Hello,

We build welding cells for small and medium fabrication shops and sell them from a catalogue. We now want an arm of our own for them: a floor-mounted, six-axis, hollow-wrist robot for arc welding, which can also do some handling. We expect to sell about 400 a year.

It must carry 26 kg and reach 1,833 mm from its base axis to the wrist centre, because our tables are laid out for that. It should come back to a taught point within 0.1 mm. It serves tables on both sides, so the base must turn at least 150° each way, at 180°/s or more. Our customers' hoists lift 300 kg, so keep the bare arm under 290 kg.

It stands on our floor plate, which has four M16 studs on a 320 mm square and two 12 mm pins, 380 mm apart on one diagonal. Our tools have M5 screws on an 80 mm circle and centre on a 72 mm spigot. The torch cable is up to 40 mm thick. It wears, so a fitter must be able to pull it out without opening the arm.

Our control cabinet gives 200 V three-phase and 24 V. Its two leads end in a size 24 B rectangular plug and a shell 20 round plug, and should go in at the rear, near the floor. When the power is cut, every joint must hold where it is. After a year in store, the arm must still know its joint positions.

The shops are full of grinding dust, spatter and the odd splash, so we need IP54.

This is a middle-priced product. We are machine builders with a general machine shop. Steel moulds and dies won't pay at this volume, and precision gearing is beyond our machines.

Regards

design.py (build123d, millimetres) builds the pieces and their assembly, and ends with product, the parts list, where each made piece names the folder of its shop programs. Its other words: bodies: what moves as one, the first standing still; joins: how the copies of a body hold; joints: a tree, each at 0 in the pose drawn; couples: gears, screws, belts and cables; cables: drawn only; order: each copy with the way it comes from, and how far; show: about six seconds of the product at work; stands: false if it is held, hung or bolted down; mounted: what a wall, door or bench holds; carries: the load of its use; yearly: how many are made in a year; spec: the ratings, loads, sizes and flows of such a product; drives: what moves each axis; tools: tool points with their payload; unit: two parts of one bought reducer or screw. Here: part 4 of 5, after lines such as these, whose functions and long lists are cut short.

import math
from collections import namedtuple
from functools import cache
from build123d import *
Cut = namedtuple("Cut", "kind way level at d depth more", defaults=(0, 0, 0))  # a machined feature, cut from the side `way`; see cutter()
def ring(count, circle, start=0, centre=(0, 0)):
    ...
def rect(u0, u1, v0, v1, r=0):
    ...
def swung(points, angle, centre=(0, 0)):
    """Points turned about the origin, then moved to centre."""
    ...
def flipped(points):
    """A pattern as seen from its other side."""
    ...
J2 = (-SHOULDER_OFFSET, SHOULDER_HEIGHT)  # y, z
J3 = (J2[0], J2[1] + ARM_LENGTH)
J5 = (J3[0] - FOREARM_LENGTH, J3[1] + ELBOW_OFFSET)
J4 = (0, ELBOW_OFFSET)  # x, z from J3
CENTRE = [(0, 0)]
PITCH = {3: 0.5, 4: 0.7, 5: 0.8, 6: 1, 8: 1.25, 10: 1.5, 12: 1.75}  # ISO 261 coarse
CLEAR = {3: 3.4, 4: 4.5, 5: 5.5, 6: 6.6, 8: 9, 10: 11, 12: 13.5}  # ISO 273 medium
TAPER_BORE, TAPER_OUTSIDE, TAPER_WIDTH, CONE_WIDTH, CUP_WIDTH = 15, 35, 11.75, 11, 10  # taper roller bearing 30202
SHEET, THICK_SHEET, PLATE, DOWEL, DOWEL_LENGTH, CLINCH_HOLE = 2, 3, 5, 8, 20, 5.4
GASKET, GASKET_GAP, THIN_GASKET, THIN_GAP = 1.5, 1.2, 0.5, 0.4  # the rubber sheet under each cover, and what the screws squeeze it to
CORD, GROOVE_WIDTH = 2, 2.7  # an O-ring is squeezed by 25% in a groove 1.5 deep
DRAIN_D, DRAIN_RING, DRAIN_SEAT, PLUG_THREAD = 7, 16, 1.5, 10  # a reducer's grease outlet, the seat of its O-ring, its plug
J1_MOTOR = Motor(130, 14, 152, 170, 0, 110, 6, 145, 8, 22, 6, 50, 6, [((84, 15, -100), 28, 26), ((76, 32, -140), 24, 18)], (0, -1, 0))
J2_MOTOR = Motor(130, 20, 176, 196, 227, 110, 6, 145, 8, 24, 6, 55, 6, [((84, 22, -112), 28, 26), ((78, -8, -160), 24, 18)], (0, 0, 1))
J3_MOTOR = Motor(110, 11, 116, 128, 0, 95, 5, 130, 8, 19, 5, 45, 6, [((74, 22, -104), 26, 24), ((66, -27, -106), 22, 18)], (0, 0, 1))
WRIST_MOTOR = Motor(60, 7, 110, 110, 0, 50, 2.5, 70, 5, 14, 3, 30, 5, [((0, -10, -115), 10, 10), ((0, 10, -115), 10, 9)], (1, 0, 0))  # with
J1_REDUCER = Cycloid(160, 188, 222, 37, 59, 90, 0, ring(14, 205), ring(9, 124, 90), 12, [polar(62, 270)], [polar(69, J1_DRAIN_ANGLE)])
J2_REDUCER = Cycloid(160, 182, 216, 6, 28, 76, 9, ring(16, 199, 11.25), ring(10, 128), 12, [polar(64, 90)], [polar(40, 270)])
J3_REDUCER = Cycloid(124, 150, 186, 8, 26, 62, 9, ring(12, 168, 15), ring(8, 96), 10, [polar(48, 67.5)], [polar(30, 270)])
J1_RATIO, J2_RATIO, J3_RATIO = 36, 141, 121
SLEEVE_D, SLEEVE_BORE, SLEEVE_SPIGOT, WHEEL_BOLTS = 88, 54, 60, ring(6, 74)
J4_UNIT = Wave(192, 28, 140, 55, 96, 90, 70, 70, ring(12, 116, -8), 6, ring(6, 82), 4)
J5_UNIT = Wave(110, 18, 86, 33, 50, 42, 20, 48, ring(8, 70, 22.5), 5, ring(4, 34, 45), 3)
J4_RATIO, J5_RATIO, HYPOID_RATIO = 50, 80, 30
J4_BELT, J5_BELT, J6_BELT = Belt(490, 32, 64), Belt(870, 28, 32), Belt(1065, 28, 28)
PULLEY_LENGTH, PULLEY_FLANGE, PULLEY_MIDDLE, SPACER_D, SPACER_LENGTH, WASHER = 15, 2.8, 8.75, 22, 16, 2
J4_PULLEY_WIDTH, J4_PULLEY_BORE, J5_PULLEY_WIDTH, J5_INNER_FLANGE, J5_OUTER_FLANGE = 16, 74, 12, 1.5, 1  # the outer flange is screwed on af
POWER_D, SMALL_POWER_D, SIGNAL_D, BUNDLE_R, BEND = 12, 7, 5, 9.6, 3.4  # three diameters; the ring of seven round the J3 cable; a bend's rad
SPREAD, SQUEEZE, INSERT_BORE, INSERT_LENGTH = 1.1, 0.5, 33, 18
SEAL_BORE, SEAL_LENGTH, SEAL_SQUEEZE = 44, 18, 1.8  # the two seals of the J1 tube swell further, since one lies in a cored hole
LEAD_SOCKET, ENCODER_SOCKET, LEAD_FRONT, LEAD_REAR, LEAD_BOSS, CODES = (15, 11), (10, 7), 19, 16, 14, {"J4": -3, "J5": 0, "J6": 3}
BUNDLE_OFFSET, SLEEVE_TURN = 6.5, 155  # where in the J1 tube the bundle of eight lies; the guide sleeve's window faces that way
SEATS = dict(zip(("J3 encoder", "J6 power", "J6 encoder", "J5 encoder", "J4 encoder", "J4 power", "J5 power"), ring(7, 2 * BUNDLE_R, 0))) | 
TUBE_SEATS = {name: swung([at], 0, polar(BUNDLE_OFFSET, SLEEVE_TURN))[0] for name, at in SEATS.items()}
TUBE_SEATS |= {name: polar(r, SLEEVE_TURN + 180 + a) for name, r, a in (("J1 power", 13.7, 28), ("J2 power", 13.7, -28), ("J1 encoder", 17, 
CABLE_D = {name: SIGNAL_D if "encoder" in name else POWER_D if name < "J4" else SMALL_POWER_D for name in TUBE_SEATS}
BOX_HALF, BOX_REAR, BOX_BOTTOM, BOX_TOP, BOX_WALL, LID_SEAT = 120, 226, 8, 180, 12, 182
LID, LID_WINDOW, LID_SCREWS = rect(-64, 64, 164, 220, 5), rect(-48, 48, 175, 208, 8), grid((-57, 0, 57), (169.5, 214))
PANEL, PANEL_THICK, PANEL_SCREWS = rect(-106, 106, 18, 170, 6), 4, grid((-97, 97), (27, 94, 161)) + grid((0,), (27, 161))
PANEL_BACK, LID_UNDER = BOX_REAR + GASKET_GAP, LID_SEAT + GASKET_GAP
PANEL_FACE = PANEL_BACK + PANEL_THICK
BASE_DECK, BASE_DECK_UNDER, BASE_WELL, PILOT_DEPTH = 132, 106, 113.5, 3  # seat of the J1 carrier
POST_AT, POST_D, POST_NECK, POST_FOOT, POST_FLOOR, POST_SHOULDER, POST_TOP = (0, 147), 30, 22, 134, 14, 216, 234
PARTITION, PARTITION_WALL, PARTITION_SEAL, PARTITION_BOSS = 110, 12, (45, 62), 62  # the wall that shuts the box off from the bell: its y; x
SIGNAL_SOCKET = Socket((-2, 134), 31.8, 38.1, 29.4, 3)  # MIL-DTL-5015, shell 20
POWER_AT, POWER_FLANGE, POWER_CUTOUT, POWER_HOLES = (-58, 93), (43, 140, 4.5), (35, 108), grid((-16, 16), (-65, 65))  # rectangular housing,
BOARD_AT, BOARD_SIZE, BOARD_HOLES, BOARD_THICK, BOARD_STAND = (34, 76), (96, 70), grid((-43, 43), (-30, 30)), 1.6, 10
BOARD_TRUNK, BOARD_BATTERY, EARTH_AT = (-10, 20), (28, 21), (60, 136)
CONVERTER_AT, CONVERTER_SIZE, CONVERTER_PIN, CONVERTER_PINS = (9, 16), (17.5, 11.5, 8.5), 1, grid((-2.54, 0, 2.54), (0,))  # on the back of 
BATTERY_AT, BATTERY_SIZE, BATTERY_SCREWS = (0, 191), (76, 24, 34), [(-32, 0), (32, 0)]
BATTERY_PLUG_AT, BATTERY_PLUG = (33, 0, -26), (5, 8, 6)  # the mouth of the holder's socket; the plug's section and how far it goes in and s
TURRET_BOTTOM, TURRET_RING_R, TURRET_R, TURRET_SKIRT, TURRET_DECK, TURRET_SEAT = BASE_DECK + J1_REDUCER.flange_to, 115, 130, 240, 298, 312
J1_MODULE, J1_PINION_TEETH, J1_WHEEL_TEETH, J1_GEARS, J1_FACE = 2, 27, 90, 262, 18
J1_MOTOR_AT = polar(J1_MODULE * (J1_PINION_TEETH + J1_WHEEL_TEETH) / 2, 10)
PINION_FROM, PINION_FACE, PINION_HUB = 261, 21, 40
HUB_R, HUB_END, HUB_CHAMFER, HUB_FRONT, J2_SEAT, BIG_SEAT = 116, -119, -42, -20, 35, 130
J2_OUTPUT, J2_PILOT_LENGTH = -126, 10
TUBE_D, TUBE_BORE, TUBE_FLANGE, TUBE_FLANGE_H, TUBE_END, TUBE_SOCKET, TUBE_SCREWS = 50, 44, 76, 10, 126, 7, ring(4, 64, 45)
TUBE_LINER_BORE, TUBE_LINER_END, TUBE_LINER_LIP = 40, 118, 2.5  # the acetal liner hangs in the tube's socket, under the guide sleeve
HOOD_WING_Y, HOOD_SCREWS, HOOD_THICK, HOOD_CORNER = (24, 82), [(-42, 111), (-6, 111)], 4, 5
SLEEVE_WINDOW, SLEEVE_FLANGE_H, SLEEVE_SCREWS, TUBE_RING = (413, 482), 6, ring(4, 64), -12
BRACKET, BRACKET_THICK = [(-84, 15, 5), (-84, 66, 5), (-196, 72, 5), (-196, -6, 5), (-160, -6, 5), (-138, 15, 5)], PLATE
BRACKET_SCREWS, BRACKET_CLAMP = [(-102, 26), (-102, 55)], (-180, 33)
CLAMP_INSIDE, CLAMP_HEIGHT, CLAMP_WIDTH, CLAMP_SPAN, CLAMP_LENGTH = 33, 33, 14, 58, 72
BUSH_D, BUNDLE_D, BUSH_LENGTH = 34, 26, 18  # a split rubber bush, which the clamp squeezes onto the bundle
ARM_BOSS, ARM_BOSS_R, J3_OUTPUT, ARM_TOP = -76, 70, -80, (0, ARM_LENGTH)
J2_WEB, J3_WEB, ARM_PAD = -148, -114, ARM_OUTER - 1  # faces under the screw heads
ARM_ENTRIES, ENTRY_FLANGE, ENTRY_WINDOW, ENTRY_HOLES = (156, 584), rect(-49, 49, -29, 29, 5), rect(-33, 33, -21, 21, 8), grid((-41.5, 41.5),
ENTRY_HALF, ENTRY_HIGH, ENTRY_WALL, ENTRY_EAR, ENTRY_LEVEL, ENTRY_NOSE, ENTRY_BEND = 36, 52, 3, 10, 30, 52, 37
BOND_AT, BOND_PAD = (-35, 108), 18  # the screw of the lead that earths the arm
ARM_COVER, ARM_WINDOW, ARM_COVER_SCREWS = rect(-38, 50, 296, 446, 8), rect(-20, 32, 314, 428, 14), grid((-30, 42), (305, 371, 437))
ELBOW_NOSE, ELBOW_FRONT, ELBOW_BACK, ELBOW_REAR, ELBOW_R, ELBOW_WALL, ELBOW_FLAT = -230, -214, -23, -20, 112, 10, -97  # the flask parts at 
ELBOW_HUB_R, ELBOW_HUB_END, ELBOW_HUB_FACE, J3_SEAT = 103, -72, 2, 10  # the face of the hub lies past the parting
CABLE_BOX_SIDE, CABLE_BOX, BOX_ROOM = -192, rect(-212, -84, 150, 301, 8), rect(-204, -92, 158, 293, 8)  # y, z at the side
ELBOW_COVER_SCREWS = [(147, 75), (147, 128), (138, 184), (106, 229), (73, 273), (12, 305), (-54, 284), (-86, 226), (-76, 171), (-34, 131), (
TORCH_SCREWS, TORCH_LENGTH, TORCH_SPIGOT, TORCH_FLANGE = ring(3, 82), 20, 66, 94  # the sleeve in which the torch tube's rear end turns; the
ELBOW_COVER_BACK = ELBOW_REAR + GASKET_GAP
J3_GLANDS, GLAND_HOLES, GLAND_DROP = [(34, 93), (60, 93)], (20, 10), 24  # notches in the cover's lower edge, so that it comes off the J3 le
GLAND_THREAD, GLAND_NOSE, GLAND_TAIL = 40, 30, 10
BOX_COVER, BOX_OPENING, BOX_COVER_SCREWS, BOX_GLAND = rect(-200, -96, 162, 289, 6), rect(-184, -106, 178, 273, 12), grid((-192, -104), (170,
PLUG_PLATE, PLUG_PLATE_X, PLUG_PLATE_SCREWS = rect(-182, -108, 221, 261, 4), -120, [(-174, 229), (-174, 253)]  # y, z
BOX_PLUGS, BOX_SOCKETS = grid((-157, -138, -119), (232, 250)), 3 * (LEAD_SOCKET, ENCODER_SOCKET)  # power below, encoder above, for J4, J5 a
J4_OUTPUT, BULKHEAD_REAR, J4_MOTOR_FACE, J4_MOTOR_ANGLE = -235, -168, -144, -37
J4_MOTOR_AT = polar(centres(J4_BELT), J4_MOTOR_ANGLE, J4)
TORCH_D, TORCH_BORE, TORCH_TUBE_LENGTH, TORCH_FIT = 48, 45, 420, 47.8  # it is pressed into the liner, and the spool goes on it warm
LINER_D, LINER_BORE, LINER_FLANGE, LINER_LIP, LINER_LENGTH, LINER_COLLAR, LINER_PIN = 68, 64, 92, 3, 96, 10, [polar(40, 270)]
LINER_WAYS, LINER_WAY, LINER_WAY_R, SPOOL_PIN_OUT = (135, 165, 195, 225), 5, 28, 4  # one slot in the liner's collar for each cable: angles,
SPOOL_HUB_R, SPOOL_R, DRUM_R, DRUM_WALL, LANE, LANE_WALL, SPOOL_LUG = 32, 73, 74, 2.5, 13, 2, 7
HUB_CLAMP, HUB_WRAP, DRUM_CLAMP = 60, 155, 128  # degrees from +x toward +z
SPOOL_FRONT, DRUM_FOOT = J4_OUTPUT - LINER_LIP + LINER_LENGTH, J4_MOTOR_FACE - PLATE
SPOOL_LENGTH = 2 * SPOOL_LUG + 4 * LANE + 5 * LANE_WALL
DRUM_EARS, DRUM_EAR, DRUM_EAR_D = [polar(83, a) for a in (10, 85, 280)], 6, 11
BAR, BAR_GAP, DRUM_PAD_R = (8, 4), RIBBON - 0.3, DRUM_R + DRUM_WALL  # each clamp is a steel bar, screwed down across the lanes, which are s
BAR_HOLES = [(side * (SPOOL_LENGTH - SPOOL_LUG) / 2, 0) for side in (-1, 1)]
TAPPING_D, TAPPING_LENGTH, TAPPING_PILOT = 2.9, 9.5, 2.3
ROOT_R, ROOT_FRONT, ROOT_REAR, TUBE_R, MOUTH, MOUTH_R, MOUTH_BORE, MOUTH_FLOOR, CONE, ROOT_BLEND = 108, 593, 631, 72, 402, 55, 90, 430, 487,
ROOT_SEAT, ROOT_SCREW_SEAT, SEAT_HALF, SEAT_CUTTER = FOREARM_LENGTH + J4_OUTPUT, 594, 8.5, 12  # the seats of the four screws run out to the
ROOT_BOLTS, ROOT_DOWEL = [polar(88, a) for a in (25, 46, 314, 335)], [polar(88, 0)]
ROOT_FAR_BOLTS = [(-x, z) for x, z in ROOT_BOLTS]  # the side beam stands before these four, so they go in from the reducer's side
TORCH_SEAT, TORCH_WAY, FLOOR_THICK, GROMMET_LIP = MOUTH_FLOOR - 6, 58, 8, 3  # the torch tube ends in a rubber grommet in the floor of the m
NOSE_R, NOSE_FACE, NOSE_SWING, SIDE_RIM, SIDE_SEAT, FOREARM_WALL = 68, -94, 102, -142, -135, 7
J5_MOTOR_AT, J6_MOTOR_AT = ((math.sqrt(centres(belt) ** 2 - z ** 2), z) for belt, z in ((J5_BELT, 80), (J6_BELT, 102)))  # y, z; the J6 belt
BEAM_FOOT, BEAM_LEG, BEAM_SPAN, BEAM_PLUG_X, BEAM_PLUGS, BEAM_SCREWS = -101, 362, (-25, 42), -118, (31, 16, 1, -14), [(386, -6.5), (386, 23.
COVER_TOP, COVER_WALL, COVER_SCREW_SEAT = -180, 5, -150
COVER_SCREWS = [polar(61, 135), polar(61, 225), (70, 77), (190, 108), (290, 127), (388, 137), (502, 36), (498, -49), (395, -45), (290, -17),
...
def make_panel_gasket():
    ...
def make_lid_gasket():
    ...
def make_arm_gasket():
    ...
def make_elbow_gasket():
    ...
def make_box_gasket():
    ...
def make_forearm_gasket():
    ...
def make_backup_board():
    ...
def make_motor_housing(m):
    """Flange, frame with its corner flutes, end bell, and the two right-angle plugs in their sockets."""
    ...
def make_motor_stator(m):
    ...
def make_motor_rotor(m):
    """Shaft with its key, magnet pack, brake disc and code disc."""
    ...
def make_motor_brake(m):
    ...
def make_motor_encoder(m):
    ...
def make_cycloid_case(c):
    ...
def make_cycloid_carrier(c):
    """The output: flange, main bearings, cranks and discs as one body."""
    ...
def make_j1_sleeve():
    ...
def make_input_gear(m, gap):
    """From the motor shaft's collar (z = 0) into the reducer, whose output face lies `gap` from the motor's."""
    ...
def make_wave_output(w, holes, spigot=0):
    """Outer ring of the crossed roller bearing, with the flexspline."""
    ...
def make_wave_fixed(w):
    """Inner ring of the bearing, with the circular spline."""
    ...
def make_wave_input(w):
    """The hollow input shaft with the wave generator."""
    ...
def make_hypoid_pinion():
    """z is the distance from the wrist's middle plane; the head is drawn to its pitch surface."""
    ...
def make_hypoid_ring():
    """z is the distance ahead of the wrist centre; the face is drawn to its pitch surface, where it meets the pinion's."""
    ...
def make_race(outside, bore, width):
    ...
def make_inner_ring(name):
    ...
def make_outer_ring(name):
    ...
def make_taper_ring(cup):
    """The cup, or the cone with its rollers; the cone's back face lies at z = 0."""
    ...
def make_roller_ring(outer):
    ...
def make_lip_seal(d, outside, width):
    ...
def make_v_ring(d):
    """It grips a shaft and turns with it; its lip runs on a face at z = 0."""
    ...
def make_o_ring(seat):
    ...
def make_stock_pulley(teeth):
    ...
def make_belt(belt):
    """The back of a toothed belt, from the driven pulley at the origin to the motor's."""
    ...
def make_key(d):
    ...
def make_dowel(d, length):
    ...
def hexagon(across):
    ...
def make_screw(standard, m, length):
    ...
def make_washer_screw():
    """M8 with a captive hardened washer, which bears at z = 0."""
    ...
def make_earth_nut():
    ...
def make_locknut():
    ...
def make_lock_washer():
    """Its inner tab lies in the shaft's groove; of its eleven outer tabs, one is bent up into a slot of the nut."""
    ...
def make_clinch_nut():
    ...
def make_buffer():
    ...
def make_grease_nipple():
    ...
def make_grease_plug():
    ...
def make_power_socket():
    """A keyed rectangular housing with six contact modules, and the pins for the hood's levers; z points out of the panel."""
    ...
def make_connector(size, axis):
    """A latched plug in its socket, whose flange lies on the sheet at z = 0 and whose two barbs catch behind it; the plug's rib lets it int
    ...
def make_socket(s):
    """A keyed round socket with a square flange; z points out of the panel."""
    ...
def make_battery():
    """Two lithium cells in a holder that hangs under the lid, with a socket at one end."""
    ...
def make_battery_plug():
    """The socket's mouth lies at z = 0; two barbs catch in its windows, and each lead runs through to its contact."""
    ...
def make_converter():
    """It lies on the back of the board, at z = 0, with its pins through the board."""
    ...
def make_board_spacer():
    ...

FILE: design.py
def cable_holes(seats, length):
    add([rod(CABLE_D[name] - 0.3, 0, length, "Z", (SPREAD * u, SPREAD * v)) for name, (u, v) in seats.items()], mode=Mode.SUBTRACT)


def make_bundle_insert():
    with BuildPart() as p:
        add(rod(INSERT_BORE + SQUEEZE, 0, INSERT_LENGTH))
        cable_holes(SEATS, INSERT_LENGTH)
    return p.part


def make_harness_seal():
    """Slit rubber between two split plates, which screws draw together until it grips its bore and every cable; drawn as one body"""
    with BuildPart() as p:
        add(rod(SEAL_BORE + SEAL_SQUEEZE, 0, SEAL_LENGTH))
        cable_holes(TUBE_SEATS, SEAL_LENGTH)
    return p.part


def make_entry_hood():
    """It stands on z = 0, with its nose toward +y."""
    half, nose = ENTRY_FLANGE[2][1], (0, ENTRY_LEVEL)
    side = [(-half, -10), (half, -10), (half, ENTRY_HIGH, 4), (-half, ENTRY_HIGH, 30)]
    with BuildPart() as p:
        add(prism("X", side, -ENTRY_HALF, ENTRY_HALF, edge=(3, 3)) & prism("Z", ENTRY_FLANGE, 0, ENTRY_HIGH))
        add([prism("Z", ENTRY_FLANGE, 0, ENTRY_EAR), rod(INSERT_BORE + 2 * ENTRY_WALL, half - 1, ENTRY_NOSE, "Y", nose)])
        add(prism("X", side, ENTRY_WALL - ENTRY_HALF, ENTRY_HALF - ENTRY_WALL, ENTRY_WALL + 1), mode=Mode.SUBTRACT)
        add([rod(INSERT_BORE - 1, 0, ENTRY_NOSE, "Y", nose), rod(INSERT_BORE, ENTRY_NOSE - INSERT_LENGTH, ENTRY_NOSE, "Y", nose)], mode=Mode.SUBTRACT)
        add([rod(CLEAR[5], 0, ENTRY_EAR, "Z", at) for at in ENTRY_HOLES], mode=Mode.SUBTRACT)
    return p.part


def make_harness_gland():
    """Cap nut and hexagon outside the cover (z > 0), thread through it; the nut squeezes an insert onto the cables."""
    with BuildPart() as p:
        add([prism("Z", hexagon(46), 0, 6), turned([(0, 6), (22, 6), (22, GLAND_NOSE, 6), (0, GLAND_NOSE)]), rod(GLAND_THREAD, -GLAND_TAIL, 0)])
        Hole(INSERT_BORE / 2 - 0.5)
        add(rod(INSERT_BORE, GLAND_NOSE - INSERT_LENGTH, GLAND_NOSE), mode=Mode.SUBTRACT)
    return p.part


def make_gland_nut():
    with BuildPart() as p:
        add(prism("Z", hexagon(46), 0, 5))
        Hole(GLAND_THREAD / 2)
    return p.part


def make_grommet(hole, bore):
    """Slides into a notch of a cover, from z = 0 to the sheet's thickness; its tongue fills the notch out to the edge."""
    r, lip = hole / 2, 3
    with BuildPart() as p:
        add(prism("Z", rect(-r, r, r / 2, GLAND_DROP), 0, SHEET))
        add(turned([(0, -2.5), (r + lip, -2.5, 1), (r + lip, 0), (r, 0), (r, SHEET), (r + lip, SHEET), (r + lip, SHEET + 2.5, 1), (0, SHEET + 2.5)]))
        Hole(bore / 2)
    return p.part

def make_torch_grommet():
    """Its groove takes the floor of the forearm's mouth, from z = 0."""
    r, lip, bore = TORCH_WAY / 2 + SQUEEZE / 2, TORCH_WAY / 2 + GROMMET_LIP, TORCH_D / 2 - SQUEEZE / 2
    with BuildPart() as p:
        add(turned([(bore, -GROMMET_LIP), (lip, -GROMMET_LIP, 1), (lip, 0), (r, 0), (r, FLOOR_THICK), (lip, FLOOR_THICK), (lip, FLOOR_THICK + GROMMET_LIP, 1), (bore + 1, FLOOR_THICK + GROMMET_LIP), (bore, FLOOR_THICK)]))
    return p.part


def make_tapping_screw():
    with BuildPart() as p:
        add(turned([(0, -TAPPING_LENGTH), (0.3, -TAPPING_LENGTH), (TAPPING_D / 2, 2.3 - TAPPING_LENGTH), (TAPPING_D / 2, 0), (2.75, 0), (2.75, 1.4), (1.8, 2.4), (0, 2.4)]))
    return p.part


# ---------------------------------------------------------------- where things sit
FLOOR, ARM, ELBOW_AT, WRIST = Pos(), Pos(0, *J2), Pos(0, *J3), Pos(0, *J5)
J1_DRIVE, J1_MOTOR_PLACE = Pos(0, 0, BASE_DECK), stand("-Z", TURRET_SEAT, J1_MOTOR_AT, 90)
J2_DRIVE, J2_MOTOR_PLACE = stand("+X", J2_OUTPUT, J2), stand("-X", J2_SEAT, J2)
J3_DRIVE, J3_MOTOR_PLACE = stand("+X", J3_OUTPUT, J3), stand("-X", J3_SEAT, J3)
J4_DRIVE, J4_MOTOR_PLACE = ELBOW_AT * stand("+Y", J4_OUTPUT, J4), ELBOW_AT * stand("-Y", J4_MOTOR_FACE, J4_MOTOR_AT, J4_MOTOR_ANGLE + 180)
J5_DRIVE, J5_MOTOR_PLACE, J6_MOTOR_PLACE = WRIST * stand("-X", PLATE_BACK), WRIST * stand("-X", SIDE_SEAT, J5_MOTOR_AT, 180), WRIST * stand("-X", SIDE_SEAT, J6_MOTOR_AT, 180)
J6_AXIS = WRIST * stand("-Y", 0)
J6_SHAFT_PLACE, HYPOID_PLACE = WRIST * stand("-X", 0, turn=HYPOID_ANGLE), WRIST * stand("-X", 0, HYPOID_AT, HYPOID_ANGLE + 180 + 180 / J6_WHEEL_TEETH)
J1_WHEEL_PLACE = Pos(0, 0, J1_GEARS)
J1_WHEEL_SLIP = (10 * J1_WHEEL_TEETH / 360) % 1  # the pinion is turned to meet the wheel's teeth
J1_PINION_TURN = 190 + (J1_WHEEL_SLIP + 0.5) * 360 / J1_PINION_TEETH
J1_ROTOR_PLACE = stand("-Z", TURRET_SEAT, J1_MOTOR_AT, J1_PINION_TURN)
J4_PULLEY_PLACE, J5_PULLEY_PLACE = J4_DRIVE * Pos(0, 0, J4_UNIT.shaft_to), J5_DRIVE * Pos(0, 0, J5_UNIT.shaft_to)
TORCH_PLACE = ELBOW_AT * stand("-Y", ELBOW_COVER_BACK + SHEET + LINER_LIP, J4)
CASSETTE = ELBOW_AT * Pos(spot("Y", SPOOL_FRONT, J4))
SPOOL_PLACE, DRUM_PLACE = (CASSETTE * stand("+Y", 0, turn=a) for a in (HUB_CLAMP, DRUM_CLAMP))
BAR_PLACES = [place * Pos(r + BAR_GAP, 0, SPOOL_LENGTH / 2) * Rot(0, 90, 0) for place, r in ((SPOOL_PLACE, SPOOL_HUB_R), (DRUM_PLACE, DRUM_PAD_R))]
PANEL_PLACE = stand("-Y", PANEL_FACE)
BOARD_PLACE = stand("-Y", PANEL_BACK - BOARD_STAND, BOARD_AT)
BATTERY_PLACE = Pos(*BATTERY_AT, LID_UNDER)
BOX_OUTSIDE, SLEEVE_PLACE = CABLE_BOX_SIDE - 1 - GASKET_GAP - THICK_SHEET, stand("+Z", SLEEVE_FOOT, turn=SLEEVE_TURN)
CLAMP_PLACE = stand("+Z", TURRET_DECK + BRACKET_THICK, BRACKET_CLAMP, 90)
ENTRY_PLACES = [ARM * stand("-X", ARM_PAD - GASKET_GAP, (0, z), turn) for z, turn in zip(ARM_ENTRIES, (0, 180))]
SMALL_MOTORS = (J4_MOTOR_PLACE, J5_MOTOR_PLACE, J6_MOTOR_PLACE)
up = lambda z: Pos(0, 0, z)
NEAR_BELT, FAR_BELT = WRIST_MOTOR.collar + PULLEY_MIDDLE, WRIST_MOTOR.collar + SPACER_LENGTH + PULLEY_MIDDLE  # from the motor's face
STACK_END = WRIST_MOTOR.collar + SPACER_LENGTH + PULLEY_LENGTH
WASHER_PLACES = [*(m * up(STACK_END) for m in SMALL_MOTORS), J6_SHAFT_PLACE * up(PULLEY_LENGTH - J6_PULLEY_SEAT)]
heading = lambda p: math.degrees(math.atan2(p[1], p[0]))
LEAD_PLACES = [*(ELBOW_AT * stand("-X", PLUG_PLATE_X - SHEET, at, turn) for at, turn in zip(BOX_PLUGS, 3 * (90, -90))), *(WRIST * stand("-Y", BEAM_LEG, (BEAM_PLUG_X, z)) for z in BEAM_PLUGS)]
BOX_CONNECTORS = ["J4 lead connector-1", "J4 encoder connector-1", "Lead connector-1", "J5 encoder connector-1", "J6 lead connector-1", "J6 encoder connector-1"]
BEAM_CONNECTORS = ["J5 encoder connector-2", "Lead connector-2", "J6 lead connector-2", "J6 encoder connector-2"]
TAPER_PLACES = [HYPOID_PLACE * stand("-Z", -WHEEL_HUB), HYPOID_PLACE * up(WHEEL_LENGTH - WHEEL_HUB)]
DRAIN_PLACES = [place * Pos(*c.drain[0], -DRAIN_SEAT / 2) for place, c in ((J1_DRIVE, J1_REDUCER), (J2_DRIVE, J2_REDUCER), (J3_DRIVE, J3_REDUCER))]


def on(body, frame, *points):
    """Points of a cable as (body, place, heading), from (place, heading) in a frame."""
    return [(body, (frame * Pos(at)).position, (frame * Pos(way)).position - frame.position) for at, way in points]


def untwisted(path):
    """A plane at each point of a bundle's middle line, as (body, plane); the first has its x along +x."""
    planes, side, last = [], Vector(X), path[0][2].normalized()
    for body, at, way in path:
        way = way.normalized()
        side, last = side - (last + way) * (side.dot(way) / (1 + last.dot(way))), way
        planes.append((body, Plane(origin=at, x_dir=side, z_dir=way)))
    return planes


# The middle lines of the harness: all twelve cables from the partition up to the guide sleeve, and the bundle of eight from there to the elbow
X, Y, Z = (1, 0, 0), (0, 1, 0), (0, 0, 1)
back = lambda way: tuple(-c for c in way)
SILL, SLEEVE_FRAME, ARCH, BRACKET_Z = SLEEVE_WINDOW[0], Rot(0, 0, SLEEVE_TURN) * Pos(SPREAD * BUNDLE_OFFSET, 0), 43, TURRET_DECK + BRACKET_THICK + CLAMP_HEIGHT / 2
RISER = untwisted([
    *on("base", FLOOR, *((spot("Y", PARTITION + y, PARTITION_SEAL), back(Y)) for y in (SEAL_LENGTH + 1, 1)), ((56, 64, 48), (0.4, -1, -1)), ((41, 6, 34), (-0.9, -1, 0.5)), ((1, -7, 86), (-0.1, 0.2, 1)), ((0, 0, TUBE_LINER_END), Z)),
    *on("turret", FLOOR, *(((0, 0, z), Z) for z in (SLEEVE_FOOT, SILL - SEAL_LENGTH, SILL))),
][::-1])[::-1]
HOOD_WAY = [((0, ENTRY_NOSE - along, ENTRY_LEVEL - down), way) for along, down, way in ((0, 0, Y), (INSERT_LENGTH, 0, Y), (INSERT_LENGTH + ENTRY_BEND, ENTRY_BEND, Z), (INSERT_LENGTH + 2 * ENTRY_BEND, 2 * ENTRY_BEND, Y))]
ARM_RUN = untwisted([
    *on("turret", SLEEVE_FRAME, ((0, 0, SILL), Z), ((ARCH, 0, SILL + ARCH), X), ((2 * ARCH, 0, SILL), back(Z))),
    *on("turret", FLOOR, ((-86, 36, 380), back(Z)), ((-150, BRACKET_CLAMP[1], BRACKET_Z), back(X)), ((BRACKET_CLAMP[0] - 12, BRACKET_CLAMP[1], BRACKET_Z), back(X))),
    *on("lower arm", ENTRY_PLACES[0], *((at, back(way)) for at, way in HOOD_WAY)), *on("lower arm", ENTRY_PLACES[1], *HOOD_WAY[::-1]),
    *on("elbow", ELBOW_AT, *((spot("X", BOX_OUTSIDE - GLAND_NOSE + x, BOX_GLAND), X) for x in (0, INSERT_LENGTH))),
])
SEALS, INSERTS = (0, 7), (6, 12, 14)  # the points of these two lines at which a seal or an insert begins

# Screws: standard, thread, length, the frame, the side that the heads are on, the level that they bear on, their places.
# Those in the drives and joints are class 12.9, the forearm's 10.9; all that turn with a shaft or shake go in with thread locker.
Screws = namedtuple("Screws", "standard m length frame way level at")
CAP, BUTTON = "ISO4762", "ISO7380"
motor_screws = lambda m, place, length: Screws(CAP, m.bolt, length, place, "-Z", -m.flange, ring(4, m.circle, 45))
case_screws = lambda c, place, length: Screws(CAP, 8, length, place, "-Z", c.flange_from + c.sunk, c.case_bolts)
SCREWS = {
    "J1 carrier screw": Screws(CAP, 12, 45, FLOOR, "-Z", BASE_DECK_UNDER, J1_REDUCER.output_bolts),
    "J1 case screw": case_screws(J1_REDUCER, J1_DRIVE, 35),
    "J1 wheel screw": Screws(CAP, 5, 20, J1_WHEEL_PLACE, "+Z", J1_FACE - 6, WHEEL_BOLTS),
    "J1 pinion screw": Screws(CAP, 6, 20, FLOOR, "-Z", PINION_FROM - 3, [J1_MOTOR_AT]),
    "J1 motor screw": motor_screws(J1_MOTOR, J1_MOTOR_PLACE, 30),
    "Tube screw": Screws(CAP, 5, 20, FLOOR, "+Z", TURRET_SEAT + TUBE_FLANGE_H, TUBE_SCREWS),
    "Sleeve screw": Screws(CAP, 4, 12, FLOOR, "+Z", SLEEVE_FOOT + SLEEVE_FLANGE_H, SLEEVE_SCREWS),
    "Post screw": Screws(CAP, 8, 100, FLOOR, "+Z", POST_SCREW_SEAT, [POST_AT]),
    "Hood screw": Screws(CAP, 6, 16, FLOOR, "+Z", TURRET_DECK + HOOD_THICK, HOOD_SCREWS),
    "Bracket screw": Screws(CAP, 6, 16, FLOOR, "+Z", TURRET_DECK + BRACKET_THICK, BRACKET_SCREWS),
    "Bracket clamp screw": Screws(CAP, 5, 8, FLOOR, "+Z", TURRET_DECK + BRACKET_THICK + SHEET, BRACKET_CLAMP_SCREWS),
    "Panel screw": Screws(CAP, 5, 12, FLOOR, "+Y", PANEL_FACE, PANEL_SCREWS),
    "Power socket screw": Screws(CAP, 4, 8, FLOOR, "+Y", PANEL_FACE + POWER_FLANGE[2], POWER_SCREWS),
    "Signal socket screw": Screws(CAP, SIGNAL_SOCKET.screw, 8, FLOOR, "+Y", PANEL_FACE + 3, socket_screws(SIGNAL_SOCKET)),
    "Earth screw": Screws(CAP, 8, 20, FLOOR, "-Y", PANEL_BACK, [EARTH_AT]),  # stands out as the stud for the floor's earth lead
    "Spacer screw": Screws(CAP, 3, 8, FLOOR, "+Y", PANEL_FACE, BOARD_SCREWS),
    "Board screw": Screws(CAP, 3, 6, BOARD_PLACE, "+Z", BOARD_THICK, BOARD_HOLES),
    "Lid screw": Screws(BUTTON, 4, 10, FLOOR, "+Z", LID_UNDER + THICK_SHEET, LID_SCREWS),
    "Battery screw": Screws(CAP, 3, 8, BATTERY_PLACE, "+Z", THICK_SHEET, BATTERY_SCREWS),
    "J2 case screw": case_screws(J2_REDUCER, J2_DRIVE, 25),
    "J2 gear screw": Screws(CAP, 6, 20, J2_MOTOR_PLACE, "+Z", J2_MOTOR.reach + 6.5, CENTRE),
    "J2 motor screw": motor_screws(J2_MOTOR, J2_MOTOR_PLACE, 35),
    "J2 output screw": Screws(CAP, 12, 40, ARM, "-X", J2_WEB, J2_REDUCER.output_bolts),
    "J3 output screw": Screws(CAP, 10, 50, ELBOW_AT, "-X", J3_WEB, J3_REDUCER.output_bolts),
    "Entry screw": Screws(CAP, 5, 20, ARM, "-X", ARM_PAD - GASKET_GAP - ENTRY_EAR, ENTRY_SCREWS),
    "Bond screw": Screws(CAP, 5, 8, ARM, "-X", ARM_PAD, [BOND_AT]),  # its lead's ring lug is not drawn
    "Arm cover screw": Screws(BUTTON, 5, 10, ARM, "-X", ARM_PAD - GASKET_GAP - SHEET, ARM_COVER_SCREWS),
    "J3 case screw": case_screws(J3_REDUCER, J3_DRIVE, 25),
    "J3 gear screw": Screws(CAP, 6, 20, J3_MOTOR_PLACE, "+Z", J3_MOTOR.reach + 6.5, CENTRE),
    "J3 motor screw": motor_screws(J3_MOTOR, J3_MOTOR_PLACE, 25),
    "J4 unit screw": Screws(CAP, 6, 25, ELBOW_AT, "+Y", BULKHEAD_REAR, J4_UNIT_SCREWS),
    "J4 pulley screw": Screws(CAP, 4, 25, J4_PULLEY_PLACE, "+Z", J4_PULLEY_WIDTH, J4_UNIT.pulley_bolts),
    "J4 motor screw": motor_screws(WRIST_MOTOR, J4_MOTOR_PLACE, 12),
    "J4 plate screw": Screws(CAP, 6, 16, ELBOW_AT, "+Y", J4_MOTOR_FACE, J4_PLATE_SCREWS),
    "Drum screw": Screws(CAP, 4, 16, ELBOW_AT, "+Y", DRUM_FOOT + DRUM_EAR, DRUM_SCREWS),
    "Elbow cover screw": Screws(BUTTON, 4, 10, ELBOW_AT, "+Y", ELBOW_COVER_BACK + SHEET, ELBOW_COVER_SCREWS),
    "Torch sleeve screw": Screws(BUTTON, 4, 8, TORCH_PLACE, "-Z", 0, TORCH_SCREWS),
    "Box cover screw": Screws(BUTTON, 4, 12, ELBOW_AT, "-X", BOX_OUTSIDE, BOX_COVER_SCREWS),
    "Plug plate screw": Screws(CAP, 5, 10, ELBOW_AT, "-X", PLUG_PLATE_X - SHEET, PLUG_PLATE_SCREWS),
    "Forearm far screw": Screws(CAP, 8, 45, WRIST, "+Y", ROOT_SEAT + J4_UNIT.ring_to, ROOT_FAR_BOLTS),
    "Plug bracket screw": Screws(CAP, 5, 10, WRIST, "-X", BEAM_FOOT - SHEET, BEAM_SCREWS),
    "J5 unit screw": Screws(CAP, 5, 16, WRIST, "-X", J5_SCREW_SEAT, J5_UNIT.fixed_bolts),
    "J5 pulley screw": Screws(BUTTON, 3, 20, J5_PULLEY_PLACE, "+Z", J5_PULLEY_WIDTH + J5_OUTER_FLANGE, J5_UNIT.pulley_bolts),
    "J5 motor screw": motor_screws(WRIST_MOTOR, J5_MOTOR_PLACE, 12),
    "J6 motor screw": motor_screws(WRIST_MOTOR, J6_MOTOR_PLACE, 12),
    "Motor plate screw": Screws(CAP, 5, 16, WRIST, "-X", SIDE_SEAT - PLATE, MOTOR_PLATE_SCREWS),
    "Forearm cover screw": Screws(CAP, 5, 20, WRIST, "-X", COVER_SCREW_SEAT - THIN_GAP, COVER_SCREWS),
    "J5 output screw": Screws(CAP, 4, 25, J5_DRIVE, "+Z", J5_UNIT.ring_to, flipped(J5_OUTPUT_BOLTS)),
    "Gear plate screw": Screws(CAP, 4, 16, WRIST, "-X", PLATE_SCREW_SEAT, PLATE_SCREWS),
    "Ring gear screw": Screws(CAP, 4, 12, J6_AXIS, "-Z", -RING_GEAR_WEB, RING_GEAR_BOLTS),
    "Collar screw": Screws(CAP, 4, 16, J6_AXIS, "+Z", -COLLAR_SCREW_SEAT, COLLAR_SCREWS),
}


def screws(name):
    s = SCREWS[name]
    return [s.frame * stand(s.way, s.level, at) * make_screw(s.standard, s.m, s.length) for at in s.at]


J4_OUTPUT_HOLES = [Cut("tap", "-Z", 0, ROOT_BOLTS, 8, 19, 22), Cut("hole", "-Z", 0, ROOT_FAR_BOLTS, CLEAR[8], J4_UNIT.ring_to), Cut("ream", "-Z", 0, ROOT_DOWEL, DOWEL + 0.03, 11)]
J5_OUTPUT_HOLES = [Cut("hole", "+Z", J5_UNIT.ring_to, flipped(J5_OUTPUT_BOLTS), CLEAR[4], J5_UNIT.ring_to)]
DOWEL_PLACES = [J1_DRIVE * Pos(*J1_REDUCER.dowel[0], -11), J2_DRIVE * Pos(*J2_REDUCER.dowel[0], -11), J3_DRIVE * Pos(*J3_REDUCER.dowel[0], -11), J4_DRIVE * Pos(*ROOT_DOWEL[0], -11)]
NIPPLE_PLACES = [*(port_plane(g).location for g in TURRET_PORTS), ELBOW_AT * port_plane(ELBOW_PORTS[0]).location, WRIST * port_plane(WRIST_PORTS[0]).location]
PLUG_PLACES = [port_plane(BASE_PORTS[0]).location, *(ARM * stand("-X", web, at[0]) for _, web, at in ARM_DRAINS), WRIST * port_plane(WRIST_PORTS[1]).location]
BUFFER_PLACES = [*(stop_plane(s).location for s in J2_STOPS), *(ELBOW_AT * stop_plane(s).location for s in J3_STOPS)]

if __name__ == "__main__":
    small = [make(WRIST_MOTOR) for make in (make_motor_housing, make_motor_stator, make_motor_rotor, make_motor_brake, make_motor_encoder)]
    pulley, spacer, washer, bar, motor_plate = make_stock_pulley(J5_BELT.motor), make_pulley_spacer(), make_end_washer(), make_clamp_bar(), make_wrist_motor_plate()
    assembly = Compound(children=[
        FLOOR * make_base(),  # Base-1
        Pos(*POST_AT, POST_FOOT) * make_stop_post(),  # Stop post-1
        stand("-Y", BOX_REAR + GASKET) * make_panel_gasket(),  # Panel gasket-1
        PANEL_PLACE * make_connector_panel(),  # Connector panel-1
        stand("+Y", PANEL_FACE, POWER_AT) * make_power_socket(),  # Power socket-1
        stand("+Y", PANEL_FACE, SIGNAL_SOCKET.at) * make_socket(SIGNAL_SOCKET),  # Signal socket-1
        stand("+Y", PANEL_FACE, EARTH_AT) * make_earth_nut(),  # Earth nut-1
        BOARD_PLACE * make_backup_board(),  # Backup board-1
        BOARD_PLACE * Pos(*CONVERTER_AT) * make_converter(),  # Converter-1
        *[stand("-Y", PANEL_BACK, at) * make_board_spacer() for at in BOARD_SCREWS],  # Board spacer
        up(LID_SEAT) * make_lid_gasket(),  # Lid gasket-1
        up(LID_UNDER) * make_battery_lid(),  # Battery lid-1
        BATTERY_PLACE * make_battery(),  # Battery-1
        BATTERY_PLACE * Pos(BATTERY_PLUG_AT) * make_battery_plug(),  # Battery plug-1
        *[RISER[k][1].location * make_harness_seal() for k in SEALS],  # Harness seal
        *[ARM_RUN[k][1].location * make_bundle_insert() for k in INSERTS],  # Bundle insert
        J1_DRIVE * make_cycloid_carrier(J1_REDUCER),  # J1 reducer carrier-1
        J1_DRIVE * make_cycloid_case(J1_REDUCER),  # J1 reducer case-1
        J1_DRIVE * make_j1_sleeve(),  # J1 reducer input-1
        J1_DRIVE * make_lip_seal(*J1_SEAL),  # J1 tube seal-1
        J1_DRIVE * up(J1_REDUCER.flange_to + 6.35) * make_o_ring(J1_REDUCER.body),  # J1 case O-ring-1
        J1_WHEEL_PLACE * make_j1_wheel(),  # J1 wheel-1
        FLOOR * make_turret(),  # Turret-1
        J1_MOTOR_PLACE * make_motor_housing(J1_MOTOR),  # J1 motor housing-1
        J1_MOTOR_PLACE * make_motor_stator(J1_MOTOR),  # J1 stator-1
        J1_ROTOR_PLACE * make_motor_rotor(J1_MOTOR),  # J1 rotor-1
        J1_MOTOR_PLACE * make_motor_brake(J1_MOTOR),  # J1 brake-1
        J1_MOTOR_PLACE * make_motor_encoder(J1_MOTOR),  # J1 encoder-1
        stand("+Z", PINION_FROM, J1_MOTOR_AT, J1_PINION_TURN) * make_j1_pinion(),  # J1 pinion-1
        Pos(*J1_MOTOR_AT, PINION_FROM - 3) * make_pinion_washer(),  # Pinion washer-1
        *[place * up(2.55) * make_o_ring(J1_MOTOR.pilot) for place in (J1_MOTOR_PLACE, J2_MOTOR_PLACE)],  # Motor O-ring
        up(TURRET_SEAT) * make_cable_tube(),  # Cable tube-1
        up(TURRET_SEAT + TUBE_RING) * make_o_ring(TUBE_D),  # Tube O-ring-1
        up(SLEEVE_FOOT - TUBE_SOCKET) * make_tube_liner(),  # Tube liner-1
        SLEEVE_PLACE * make_guide_sleeve(),  # Guide sleeve-1
        FLOOR * make_hood(),  # Hood-1
        up(TURRET_DECK) * make_harness_bracket(),  # Harness bracket-1
        CLAMP_PLACE * make_harness_clamp(),  # Harness clamp-1
        CLAMP_PLACE * stand("+Y", -BUSH_LENGTH / 2, (0, CLAMP_HEIGHT / 2)) * make_race(BUSH_D, BUNDLE_D, BUSH_LENGTH),  # Clamp bush-1
        J2_DRIVE * make_cycloid_carrier(J2_REDUCER),  # J2 reducer carrier-1
        J2_DRIVE * make_cycloid_case(J2_REDUCER),  # J2 reducer case-1
        J2_MOTOR_PLACE * up(J2_MOTOR.collar) * make_input_gear(J2_MOTOR, J2_SEAT - J2_OUTPUT),  # J2 reducer input-1
        J2_DRIVE * up(J2_REDUCER.flange_to + 6.35) * make_o_ring(J2_REDUCER.body),  # J2 case O-ring-1
        J2_MOTOR_PLACE * make_motor_housing(J2_MOTOR),  # J2 motor housing-1
        J2_MOTOR_PLACE * make_motor_stator(J2_MOTOR),  # J2 stator-1
        J2_MOTOR_PLACE * make_motor_rotor(J2_MOTOR),  # J2 rotor-1
        J2_MOTOR_PLACE * make_motor_brake(J2_MOTOR),  # J2 brake-1
        J2_MOTOR_PLACE * make_motor_encoder(J2_MOTOR),  # J2 encoder-1
        ARM * make_lower_arm(),  # Lower arm-1
        ARM * stand("+X", ARM_PAD - GASKET) * make_arm_gasket(),  # Arm gasket-1
        ARM * stand("+X", ARM_PAD - GASKET_GAP - SHEET) * make_arm_cover(),  # Arm cover-1
        *[place * up(-GASKET_GAP) * gasket(Gasket(ENTRY_FLANGE, ENTRY_WINDOW, 0, CLEAR[5], ENTRY_HOLES)) for place in ENTRY_PLACES],  # Entry gasket
        *[place * make_entry_hood() for place in ENTRY_PLACES],  # Entry hood
        J3_DRIVE * make_cycloid_carrier(J3_REDUCER),  # J3 reducer carrier-1
        J3_DRIVE * make_cycloid_case(J3_REDUCER),  # J3 reducer case-1
        J3_MOTOR_PLACE * up(J3_MOTOR.collar) * make_input_gear(J3_MOTOR, J3_SEAT - J3_OUTPUT),  # J3 reducer input-1
        J3_DRIVE * up(J3_REDUCER.flange_to + 6.35) * make_o_ring(J3_REDUCER.body),  # J3 case O-ring-1
        J3_MOTOR_PLACE * make_motor_housing(J3_MOTOR),  # J3 motor housing-1
        J3_MOTOR_PLACE * make_motor_stator(J3_MOTOR),  # J3 stator-1
        J3_MOTOR_PLACE * make_motor_rotor(J3_MOTOR),  # J3 rotor-1
        J3_MOTOR_PLACE * make_motor_brake(J3_MOTOR),  # J3 brake-1
        J3_MOTOR_PLACE * make_motor_encoder(J3_MOTOR),  # J3 encoder-1
        J3_MOTOR_PLACE * up(2.55) * make_o_ring(J3_MOTOR.pilot),  # J3 motor O-ring-1
        ELBOW_AT * make_elbow_housing(),  # Elbow housing-1
        ELBOW_AT * stand("-Y", ELBOW_REAR + GASKET) * make_elbow_gasket(),  # Elbow gasket-1
        ELBOW_AT * stand("-Y", ELBOW_COVER_BACK + SHEET) * make_elbow_cover(),  # Elbow cover-1
        ELBOW_AT * stand("+X", CABLE_BOX_SIDE - 1 - GASKET) * make_box_gasket(),  # Box gasket-1
        ELBOW_AT * stand("+X", BOX_OUTSIDE) * make_cable_box_cover(),  # Cable box cover-1
        TORCH_PLACE * make_torch_sleeve(),  # Torch sleeve-1
        *[ELBOW_AT * stand("-Y", ELBOW_COVER_BACK, at) * make_clinch_nut() for at in swung(TORCH_SCREWS, 0, J4)],  # Clinch nut
        ELBOW_AT * stand("-X", BOX_OUTSIDE, BOX_GLAND) * make_harness_gland(),  # Harness gland-1

        ELBOW_AT * stand("+X", BOX_OUTSIDE + THICK_SHEET, BOX_GLAND) * make_gland_nut(),  # Gland nut-1
        ELBOW_AT * stand("+X", PLUG_PLATE_X - SHEET) * make_plug_plate(),  # Plug plate-1
        LEAD_PLACES[0] * make_connector(LEAD_SOCKET, "J4"),  # J4 lead connector-1
        LEAD_PLACES[1] * make_connector(ENCODER_SOCKET, "J4"),  # J4 encoder connector-1
        *[LEAD_PLACES[k] * make_connector(LEAD_SOCKET, "J5") for k in (2, 7)],  # Lead connector
        *[LEAD_PLACES[k] * make_connector(ENCODER_SOCKET, "J5") for k in (3, 6)],  # J5 encoder connector
        *[LEAD_PLACES[k] * make_connector(LEAD_SOCKET, "J6") for k in (4, 8)],  # J6 lead connector
        *[LEAD_PLACES[k] * make_connector(ENCODER_SOCKET, "J6") for k in (5, 9)],  # J6 encoder connector
        SPOOL_PLACE * make_spool(),  # Spool-1
        SPOOL_PLACE * Pos(*SPOOL_PIN, -SPOOL_PIN_OUT) * make_dowel(PLATE_DOWEL, 10),  # Spool pin-1
        DRUM_PLACE * make_drum(),  # Drum-1
        *[place * bar for place in BAR_PLACES],  # Clamp bar
        *[place * Pos(*at, BAR[1]) * make_tapping_screw() for place in BAR_PLACES for at in BAR_HOLES],  # Bar screw
        ELBOW_AT * stand("+Y", ELBOW_COVER_BACK, J3_GLANDS[0]) * make_grommet(GLAND_HOLES[0], POWER_D - 0.5),  # Power grommet-1
        ELBOW_AT * stand("+Y", ELBOW_COVER_BACK, J3_GLANDS[1]) * make_grommet(GLAND_HOLES[1], SIGNAL_D - 0.5),  # Encoder grommet-1
        J4_DRIVE * make_wave_output(J4_UNIT, J4_OUTPUT_HOLES),  # J4 reducer output-1
        J4_DRIVE * make_wave_fixed(J4_UNIT),  # J4 circular spline-1
        J4_DRIVE * make_wave_input(J4_UNIT),  # J4 wave generator-1
        J4_PULLEY_PLACE * make_j4_pulley(),  # J4 pulley-1
        ELBOW_AT * stand("-Y", J4_MOTOR_FACE - NEAR_BELT, J4, J4_MOTOR_ANGLE) * make_belt(J4_BELT),  # J4 belt-1
        ELBOW_AT * stand("-Y", J4_MOTOR_FACE, J4_MOTOR_AT, J4_MOTOR_ANGLE) * make_j4_motor_plate(),  # J4 motor plate-1
        *[place * small[0] for place in SMALL_MOTORS],  # Wrist motor housing
        *[place * small[1] for place in SMALL_MOTORS],  # Wrist stator
        *[place * small[2] for place in SMALL_MOTORS],  # Wrist rotor
        *[place * small[3] for place in SMALL_MOTORS],  # Wrist brake
        *[place * small[4] for place in SMALL_MOTORS],  # Wrist encoder
        J4_MOTOR_PLACE * up(WRIST_MOTOR.collar) * make_stock_pulley(J4_BELT.motor),  # J4 motor pulley-1
        *[place * up(WRIST_MOTOR.collar + out) * pulley for place, out in zip(SMALL_MOTORS[1:], (0, SPACER_LENGTH))],  # Stock pulley
        J6_SHAFT_PLACE * up(-J6_PULLEY_SEAT) * make_stock_pulley(J6_BELT.driven),  # J6 pulley-1
        *[place * up(WRIST_MOTOR.collar + out) * spacer for place, out in zip(SMALL_MOTORS, (PULLEY_LENGTH, PULLEY_LENGTH, 0))],  # Pulley spacer
        *[place * washer for place in WASHER_PLACES],  # End washer
        *[place * up(WASHER) * make_screw(BUTTON, 5, 16) for place in WASHER_PLACES[:3]],  # Motor end screw
        WASHER_PLACES[3] * up(WASHER) * make_screw(BUTTON, 5, 12),  # Shaft end screw-1
        WRIST * make_forearm(),  # Forearm-1
        WRIST * stand("+Y", ROOT_SEAT - LINER_LIP) * make_liner(),  # Liner-1
        WRIST * stand("+Y", ROOT_SEAT - LINER_LIP - 7.5, LINER_PIN[0]) * make_dowel(PLATE_DOWEL, 10),  # Liner pin-1
        WRIST * stand("+Y", TORCH_SEAT) * make_torch_tube(),  # Torch tube-1
        TORCH_PLACE * up(TORCH_LENGTH) * make_v_ring(TORCH_D),  # Torch seal-1
        WRIST * stand("+Y", MOUTH_FLOOR) * make_torch_grommet(),  # Torch grommet-1
        WRIST * make_plug_bracket(),  # Plug bracket-1
        WRIST * stand("+X", SIDE_RIM - THIN_GASKET) * make_forearm_gasket(),  # Forearm gasket-1
        WRIST * Pos(-THIN_GAP, 0) * make_forearm_cover(),  # Forearm cover-1
        *[WRIST * stand("-X", SIDE_RIM + 10, at) * make_dowel(COVER_DOWEL, COVER_DOWEL_LENGTH) for at in COVER_DOWELS],  # Cover dowel
        *[WRIST * stand("+X", SIDE_SEAT - PLATE, at) * motor_plate for at in (J5_MOTOR_AT, J6_MOTOR_AT)],  # Wrist motor plate
        WRIST * stand("-X", SIDE_SEAT - NEAR_BELT, turn=heading(J5_MOTOR_AT)) * make_belt(J5_BELT),  # J5 belt-1
        WRIST * stand("-X", SIDE_SEAT - FAR_BELT, turn=heading(J6_MOTOR_AT)) * make_belt(J6_BELT),  # J6 belt-1
        J5_DRIVE * make_wave_output(J5_UNIT, J5_OUTPUT_HOLES, J5_SPIGOT),  # J5 reducer output-1
        J5_DRIVE * make_wave_fixed(J5_UNIT),  # J5 circular spline-1
        J5_DRIVE * make_wave_input(J5_UNIT),  # J5 wave generator-1
        J5_PULLEY_PLACE * make_j5_pulley(),  # J5 pulley-1
        J5_PULLEY_PLACE * up(J5_PULLEY_WIDTH) * make_pulley_flange(),  # Pulley flange-1
        WRIST * make_wrist_body(),  # Wrist body-1
        WRIST * make_gear_plate(),  # Gear plate-1
        *[WRIST * stand("-X", WRIST_JOINT + 6, at) * make_dowel(PLATE_DOWEL, 10) for at in PLATE_DOWELS],  # Plate dowel
        J6_SHAFT_PLACE * make_j6_shaft(),  # J6 shaft-1
        J6_SHAFT_PLACE * up(J6_KEY_AT) * make_key(WRIST_MOTOR.shaft),  # Pulley key-1
        J6_SHAFT_PLACE * up(-WRIST_JOINT) * make_inner_ring("6902"),  # Shaft bearing inner-1
        J6_SHAFT_PLACE * up(-WRIST_JOINT) * make_outer_ring("6902"),  # Shaft bearing outer-1
        J5_PULLEY_PLACE * up(J5_PULLEY_WIDTH - 5) * make_inner_ring("6802"),  # Pulley bearing inner-1
        J5_PULLEY_PLACE * up(J5_PULLEY_WIDTH - 5) * make_outer_ring("6802"),  # Pulley bearing outer-1
        HYPOID_PLACE * make_hypoid_pinion(),  # Hypoid pinion-1
        HYPOID_PLACE * make_j6_wheel(),  # J6 wheel-1
        HYPOID_PLACE * up(WHEEL_KEY_AT) * make_key(HYPOID_SHAFT),  # Wheel key-1
        *[place * make_taper_ring(False) for place in TAPER_PLACES],  # Pinion bearing inner
        *[place * make_taper_ring(True) for place in TAPER_PLACES],  # Pinion bearing outer
        *[place * up(TAPER_WIDTH) * make_race(TAPER_OUTSIDE - 0.1, SHIM_BORE, SHIM) for place in TAPER_PLACES],  # Pinion shim
        HYPOID_PLACE * up(PINION_END) * make_lock_washer(),  # Lock washer-1
        HYPOID_PLACE * up(PINION_END + LOCK_WASHER[1]) * make_locknut(),  # Pinion locknut-1
        J6_AXIS * make_hypoid_ring(),  # Hypoid ring gear-1
        J6_AXIS * up(-J6_BEARING_REAR - SHIM) * make_race(80, J6_BEARING[0], SHIM),  # Ring gear shim-1
        J6_AXIS * up(-J6_BEARING_REAR) * make_roller_ring(False),  # J6 bearing inner-1
        J6_AXIS * up(-J6_BEARING_REAR) * make_roller_ring(True),  # J6 bearing outer-1
        J6_AXIS * make_flange(),  # Flange-1
        J6_AXIS * make_collar(),  # Collar-1
        J6_AXIS * up(COLLAR_RING) * make_o_ring(J6_BEARING[1]),  # Collar O-ring-1
        WRIST * stand("+Y", FLANGE_FACE + 1) * make_lip_seal(*FRONT_SEAL),  # Flange seal-1
        J6_AXIS * up(-BARREL_REAR) * make_lip_seal(*REAR_SEAL),  # Tail seal-1
        *[place * make_dowel(DOWEL, DOWEL_LENGTH) for place in DOWEL_PLACES],  # Dowel
        *[place * make_buffer() for place in BUFFER_PLACES],  # Buffer
        *[place * make_grease_nipple() for place in NIPPLE_PLACES],  # Grease nipple
        *[place * make_grease_plug() for place in PLUG_PLACES],  # Grease plug
        *[place * make_o_ring(DRAIN_RING - CORD / 2) for place in DRAIN_PLACES],  # Drain O-ring
        *screws("J1 carrier screw"),  # J1 carrier screw
        *screws("J1 case screw"),  # J1 case screw
        *screws("J1 wheel screw"),  # J1 wheel screw
        *screws("J1 pinion screw"),  # J1 pinion screw
        *screws("J1 motor screw"),  # J1 motor screw
        *screws("Tube screw"),  # Tube screw
        *screws("Sleeve screw"),  # Sleeve screw
        *screws("Post screw"),  # Post screw
        *screws("Hood screw"),  # Hood screw
        *screws("Bracket screw"),  # Bracket screw
        *screws("Bracket clamp screw"),  # Bracket clamp screw
        *screws("Panel screw"),  # Panel screw
        *screws("Power socket screw"),  # Power socket screw
        *screws("Signal socket screw"),  # Signal socket screw
        *screws("Earth screw"),  # Earth screw
        *screws("Spacer screw"),  # Spacer screw
        *screws("Board screw"),  # Board screw
        *screws("Lid screw"),  # Lid screw
        *screws("Battery screw"),  # Battery screw
        *screws("J2 case screw"),  # J2 case screw
        *screws("J2 gear screw"),  # J2 gear screw
        *screws("J2 motor screw"),  # J2 motor screw
        *screws("J2 output screw"),  # J2 output screw
        *screws("J3 output screw"),  # J3 output screw
        *screws("Entry screw"),  # Entry screw
        *screws("Bond screw"),  # Bond screw
        *screws("Arm cover screw"),  # Arm cover screw
        *screws("J3 case screw"),  # J3 case screw
        *screws("J3 gear screw"),  # J3 gear screw
        *screws("J3 motor screw"),  # J3 motor screw
        *screws("J4 unit screw"),  # J4 unit screw
        *screws("J4 pulley screw"),  # J4 pulley screw
        *screws("J4 motor screw"),  # J4 motor screw
        *screws("J4 plate screw"),  # J4 plate screw
        *screws("Drum screw"),  # Drum screw
        *screws("Elbow cover screw"),  # Elbow cover screw
        *screws("Torch sleeve screw"),  # Torch sleeve screw
        *screws("Box cover screw"),  # Box cover screw
        *screws("Plug plate screw"),  # Plug plate screw
        *[WRIST * stand("-Y", ROOT_SCREW_SEAT, at) * make_washer_screw() for at in ROOT_BOLTS],  # Forearm screw
        *screws("Forearm far screw"),  # Forearm far screw
        *screws("Plug bracket screw"),  # Plug bracket screw
        *screws("J5 unit screw"),  # J5 unit screw
        *screws("J5 pulley screw"),  # J5 pulley screw
        *screws("J5 motor screw"),  # J5 motor screw
        *screws("J6 motor screw"),  # J6 motor screw
        *screws("Motor plate screw"),  # Motor plate screw
        *screws("Forearm cover screw"),  # Forearm cover screw
        *screws("J5 output screw"),  # J5 output screw
        *screws("Gear plate screw"),  # Gear plate screw
        *screws("Ring gear screw"),  # Ring gear screw
        *screws("Collar screw"),  # Collar screw
    ])


# ---------------------------------------------------------------- the product
WHITE, GREY, BLACK = "#e6e6e4 paint", "#8a8882 paint", "#141414 paint"
# The foundry delivers the iron stress-relieved and the A356 hardened to T6, and 42CrMo4 is bought quenched and tempered; the shop has no step for these
IRON, CAST_ALUMINIUM, ALUMINIUM, SHEET_STEEL, PLATE_STEEL = "ductile iron", "aluminium A356", "aluminium 6061-T6", "steel DC01", "mild steel S235"
GEAR_STEEL, TOUGH_STEEL, FREE_STEEL = "case-hardening steel 16MnCr5", "alloy steel 42CrMo4", "free-cutting steel 11SMnPb30"
MADE = {
    "Base": (IRON, WHITE), "Turret": (IRON, WHITE), "Lower arm": (IRON, WHITE), "Elbow housing": (CAST_ALUMINIUM, WHITE), "Forearm": (CAST_ALUMINIUM, WHITE),
    "Forearm cover": (CAST_ALUMINIUM, WHITE), "Wrist body": (CAST_ALUMINIUM, WHITE), "Gear plate": (ALUMINIUM, WHITE), "Flange": (TOUGH_STEEL, "steel"), "Collar": (ALUMINIUM, BLACK),
    "J1 wheel": (GEAR_STEEL, "steel"), "J1 pinion": (GEAR_STEEL, "steel"), "J6 shaft": (GEAR_STEEL, "steel"), "J6 wheel": (GEAR_STEEL, "steel"),
    "J4 pulley": (ALUMINIUM, "aluminium"), "J5 pulley": (ALUMINIUM, "aluminium"), "Pulley spacer": (FREE_STEEL, "blackened steel"), "End washer": (FREE_STEEL, "blackened steel"), "Pinion washer": (FREE_STEEL, "blackened steel"),
    "Cable tube": ("steel C45", "blackened steel"), "Guide sleeve": (ALUMINIUM, "aluminium"), "Liner": ("acetal (POM)", "#d8d8d4 plastic"), "Torch sleeve": ("acetal (POM)", "#d8d8d4 plastic"), "Stop post": ("structural steel S355", WHITE),
    "Connector panel": (PLATE_STEEL, "zinc steel"), "Battery lid": (SHEET_STEEL, WHITE), "Hood": (PLATE_STEEL, GREY), "Harness bracket": (PLATE_STEEL, WHITE), "Harness clamp": (SHEET_STEEL, "zinc steel"),
    "Arm cover": (SHEET_STEEL, WHITE), "Elbow cover": (SHEET_STEEL, WHITE), "Cable box cover": (SHEET_STEEL, WHITE), "J4 motor plate": (PLATE_STEEL, "zinc steel"), "Wrist motor plate": (PLATE_STEEL, "zinc steel"),
    "Backup board": ("FR4", "green plastic"), "Torch tube": (ALUMINIUM, "aluminium"), "Plug plate": (SHEET_STEEL, "zinc steel"), "Plug bracket": (SHEET_STEEL, "zinc steel"),
    "Tube liner": ("acetal (POM)", "#d8d8d4 plastic"), "Spool": ("acetal (POM)", "#d8d8d4 plastic"), "Drum": ("acetal (POM)", "#d8d8d4 plastic"), "Clamp bar": (PLATE_STEEL, "zinc steel"), "Pulley flange": (SHEET_STEEL, "zinc steel"),
    **{name: ("rubber EPDM", "black rubber") for name in GASKETS},
}


def bought(name, finish, material, grams, *cuts):
    """A bought piece with the tapped holes among its cuts."""
    ends = lambda c, at: {"from": list(spot(c.way, c.level, at)), "to": list(spot(c.way, c.level, at) - unit(c.way) * c.depth)}
    threads = [{"male": False, "d": c.d, "pitch": PITCH[c.d], **ends(c, at)} for c in cuts if c.kind == "tap" for at in c.at]
    return {"bought": name, "finish": finish, "material": material, "grams": grams, **({"threads": threads} if threads else {})}


def threaded(piece, male, d, pitch, start, end):
    """A bought piece with a thread along its z axis."""
    return {**piece, "threads": [{"male": male, "d": d, "pitch": pitch, "from": [0, 0, start], "to": [0, 0, end]}]}


def studded(name, finish, material, grams, m, length):
    return threaded(bought(name, finish, material, grams), True, m, PITCH[m], 0, -length)


def motor_pieces(axis, m, rating, housing, stator, rotor, brake, encoder):
    name = f"AC servo motor {rating} 200 V, {6000 if m is WRIST_MOTOR else 4600} rpm at most, with shaft seal, 24 V brake and 5 V absolute encoder"
    return {f"{axis} motor housing": bought(name, BLACK, "aluminium", housing), f"{axis} stator": bought(name, "copper", "steel", stator),
            f"{axis} rotor": bought(name, "steel", "steel", rotor, Cut("tap", "+Z", m.reach, CENTRE, m.end_screw, 3 * m.end_screw)),
            f"{axis} brake": bought(name, "blackened steel", "steel", brake), f"{axis} encoder": bought(name, "green plastic", "PBT-GF30", encoder)}


def cycloid_pieces(axis, c, name, case, carrier, gear, *gear_cuts):
    return {f"{axis} reducer case": bought(name, "steel", "steel", case), f"{axis} reducer carrier": bought(name, "steel", "steel", carrier, Cut("tap", "-Z", 0, c.output_bolts, c.output_bolt, 22)),
            f"{axis} reducer input": bought(name, "steel", "steel", gear, *gear_cuts)}


def wave_pieces(axis, w, name, output, fixed, generator, output_cuts):
    return {f"{axis} reducer output": bought(name, "steel", "steel", output, *output_cuts), f"{axis} circular spline": bought(name, "steel", "steel", fixed, Cut("tap", "+Z", w.fixed_to, w.fixed_bolts, w.fixed_bolt, 3 * w.fixed_bolt - 2)),
            f"{axis} wave generator": bought(name, "steel", "steel", generator, Cut("tap", "+Z", w.shaft_to, w.pulley_bolts, w.pulley_bolt, 11))}


o_ring = lambda seat: {"bought": f"ORING {seat - 1.5 * CORD:g}x{CORD}"}
lip_seal = lambda sizes, grams: bought("radial lip seal {} x {} x {} NBR".format(*sizes), "black rubber", "rubber NBR", grams)
PLATED = ("Entry screw", "Bond screw", "Forearm cover screw", "Arm cover screw", "Elbow cover screw", "Box cover screw", "Torch sleeve screw", "Lid screw", "Panel screw", "Power socket screw", "Signal socket screw", "Earth screw")
HYPOID_SET = f"hypoid reducer set {HYPOID_RATIO}:1"
PIECES = {
    **{name: {"folder": name.lower().replace(" ", "_"), "material": material, "finish": finish} for name, (material, finish) in MADE.items()},
    **motor_pieces("J1", J1_MOTOR, "2 kW", 3900, 2700, 1700, 1200, 150), **motor_pieces("J2", J2_MOTOR, "2.5 kW", 5000, 3100, 2100, 1600, 250),
    **motor_pieces("J3", J3_MOTOR, "1.5 kW", 2900, 1300, 900, 700, 70), **motor_pieces("Wrist", WRIST_MOTOR, "400 W", 620, 360, 340, 150, 20),
    **cycloid_pieces("J1", J1_REDUCER, f"hollow cycloidal reducer {J1_RATIO}:1, 980 N m, 2000 peak, tilting moment 4400", 6100, 10300, 3100, Cut("tap", "+Z", J1_GEARS - BASE_DECK, WHEEL_BOLTS, 5, 11)),
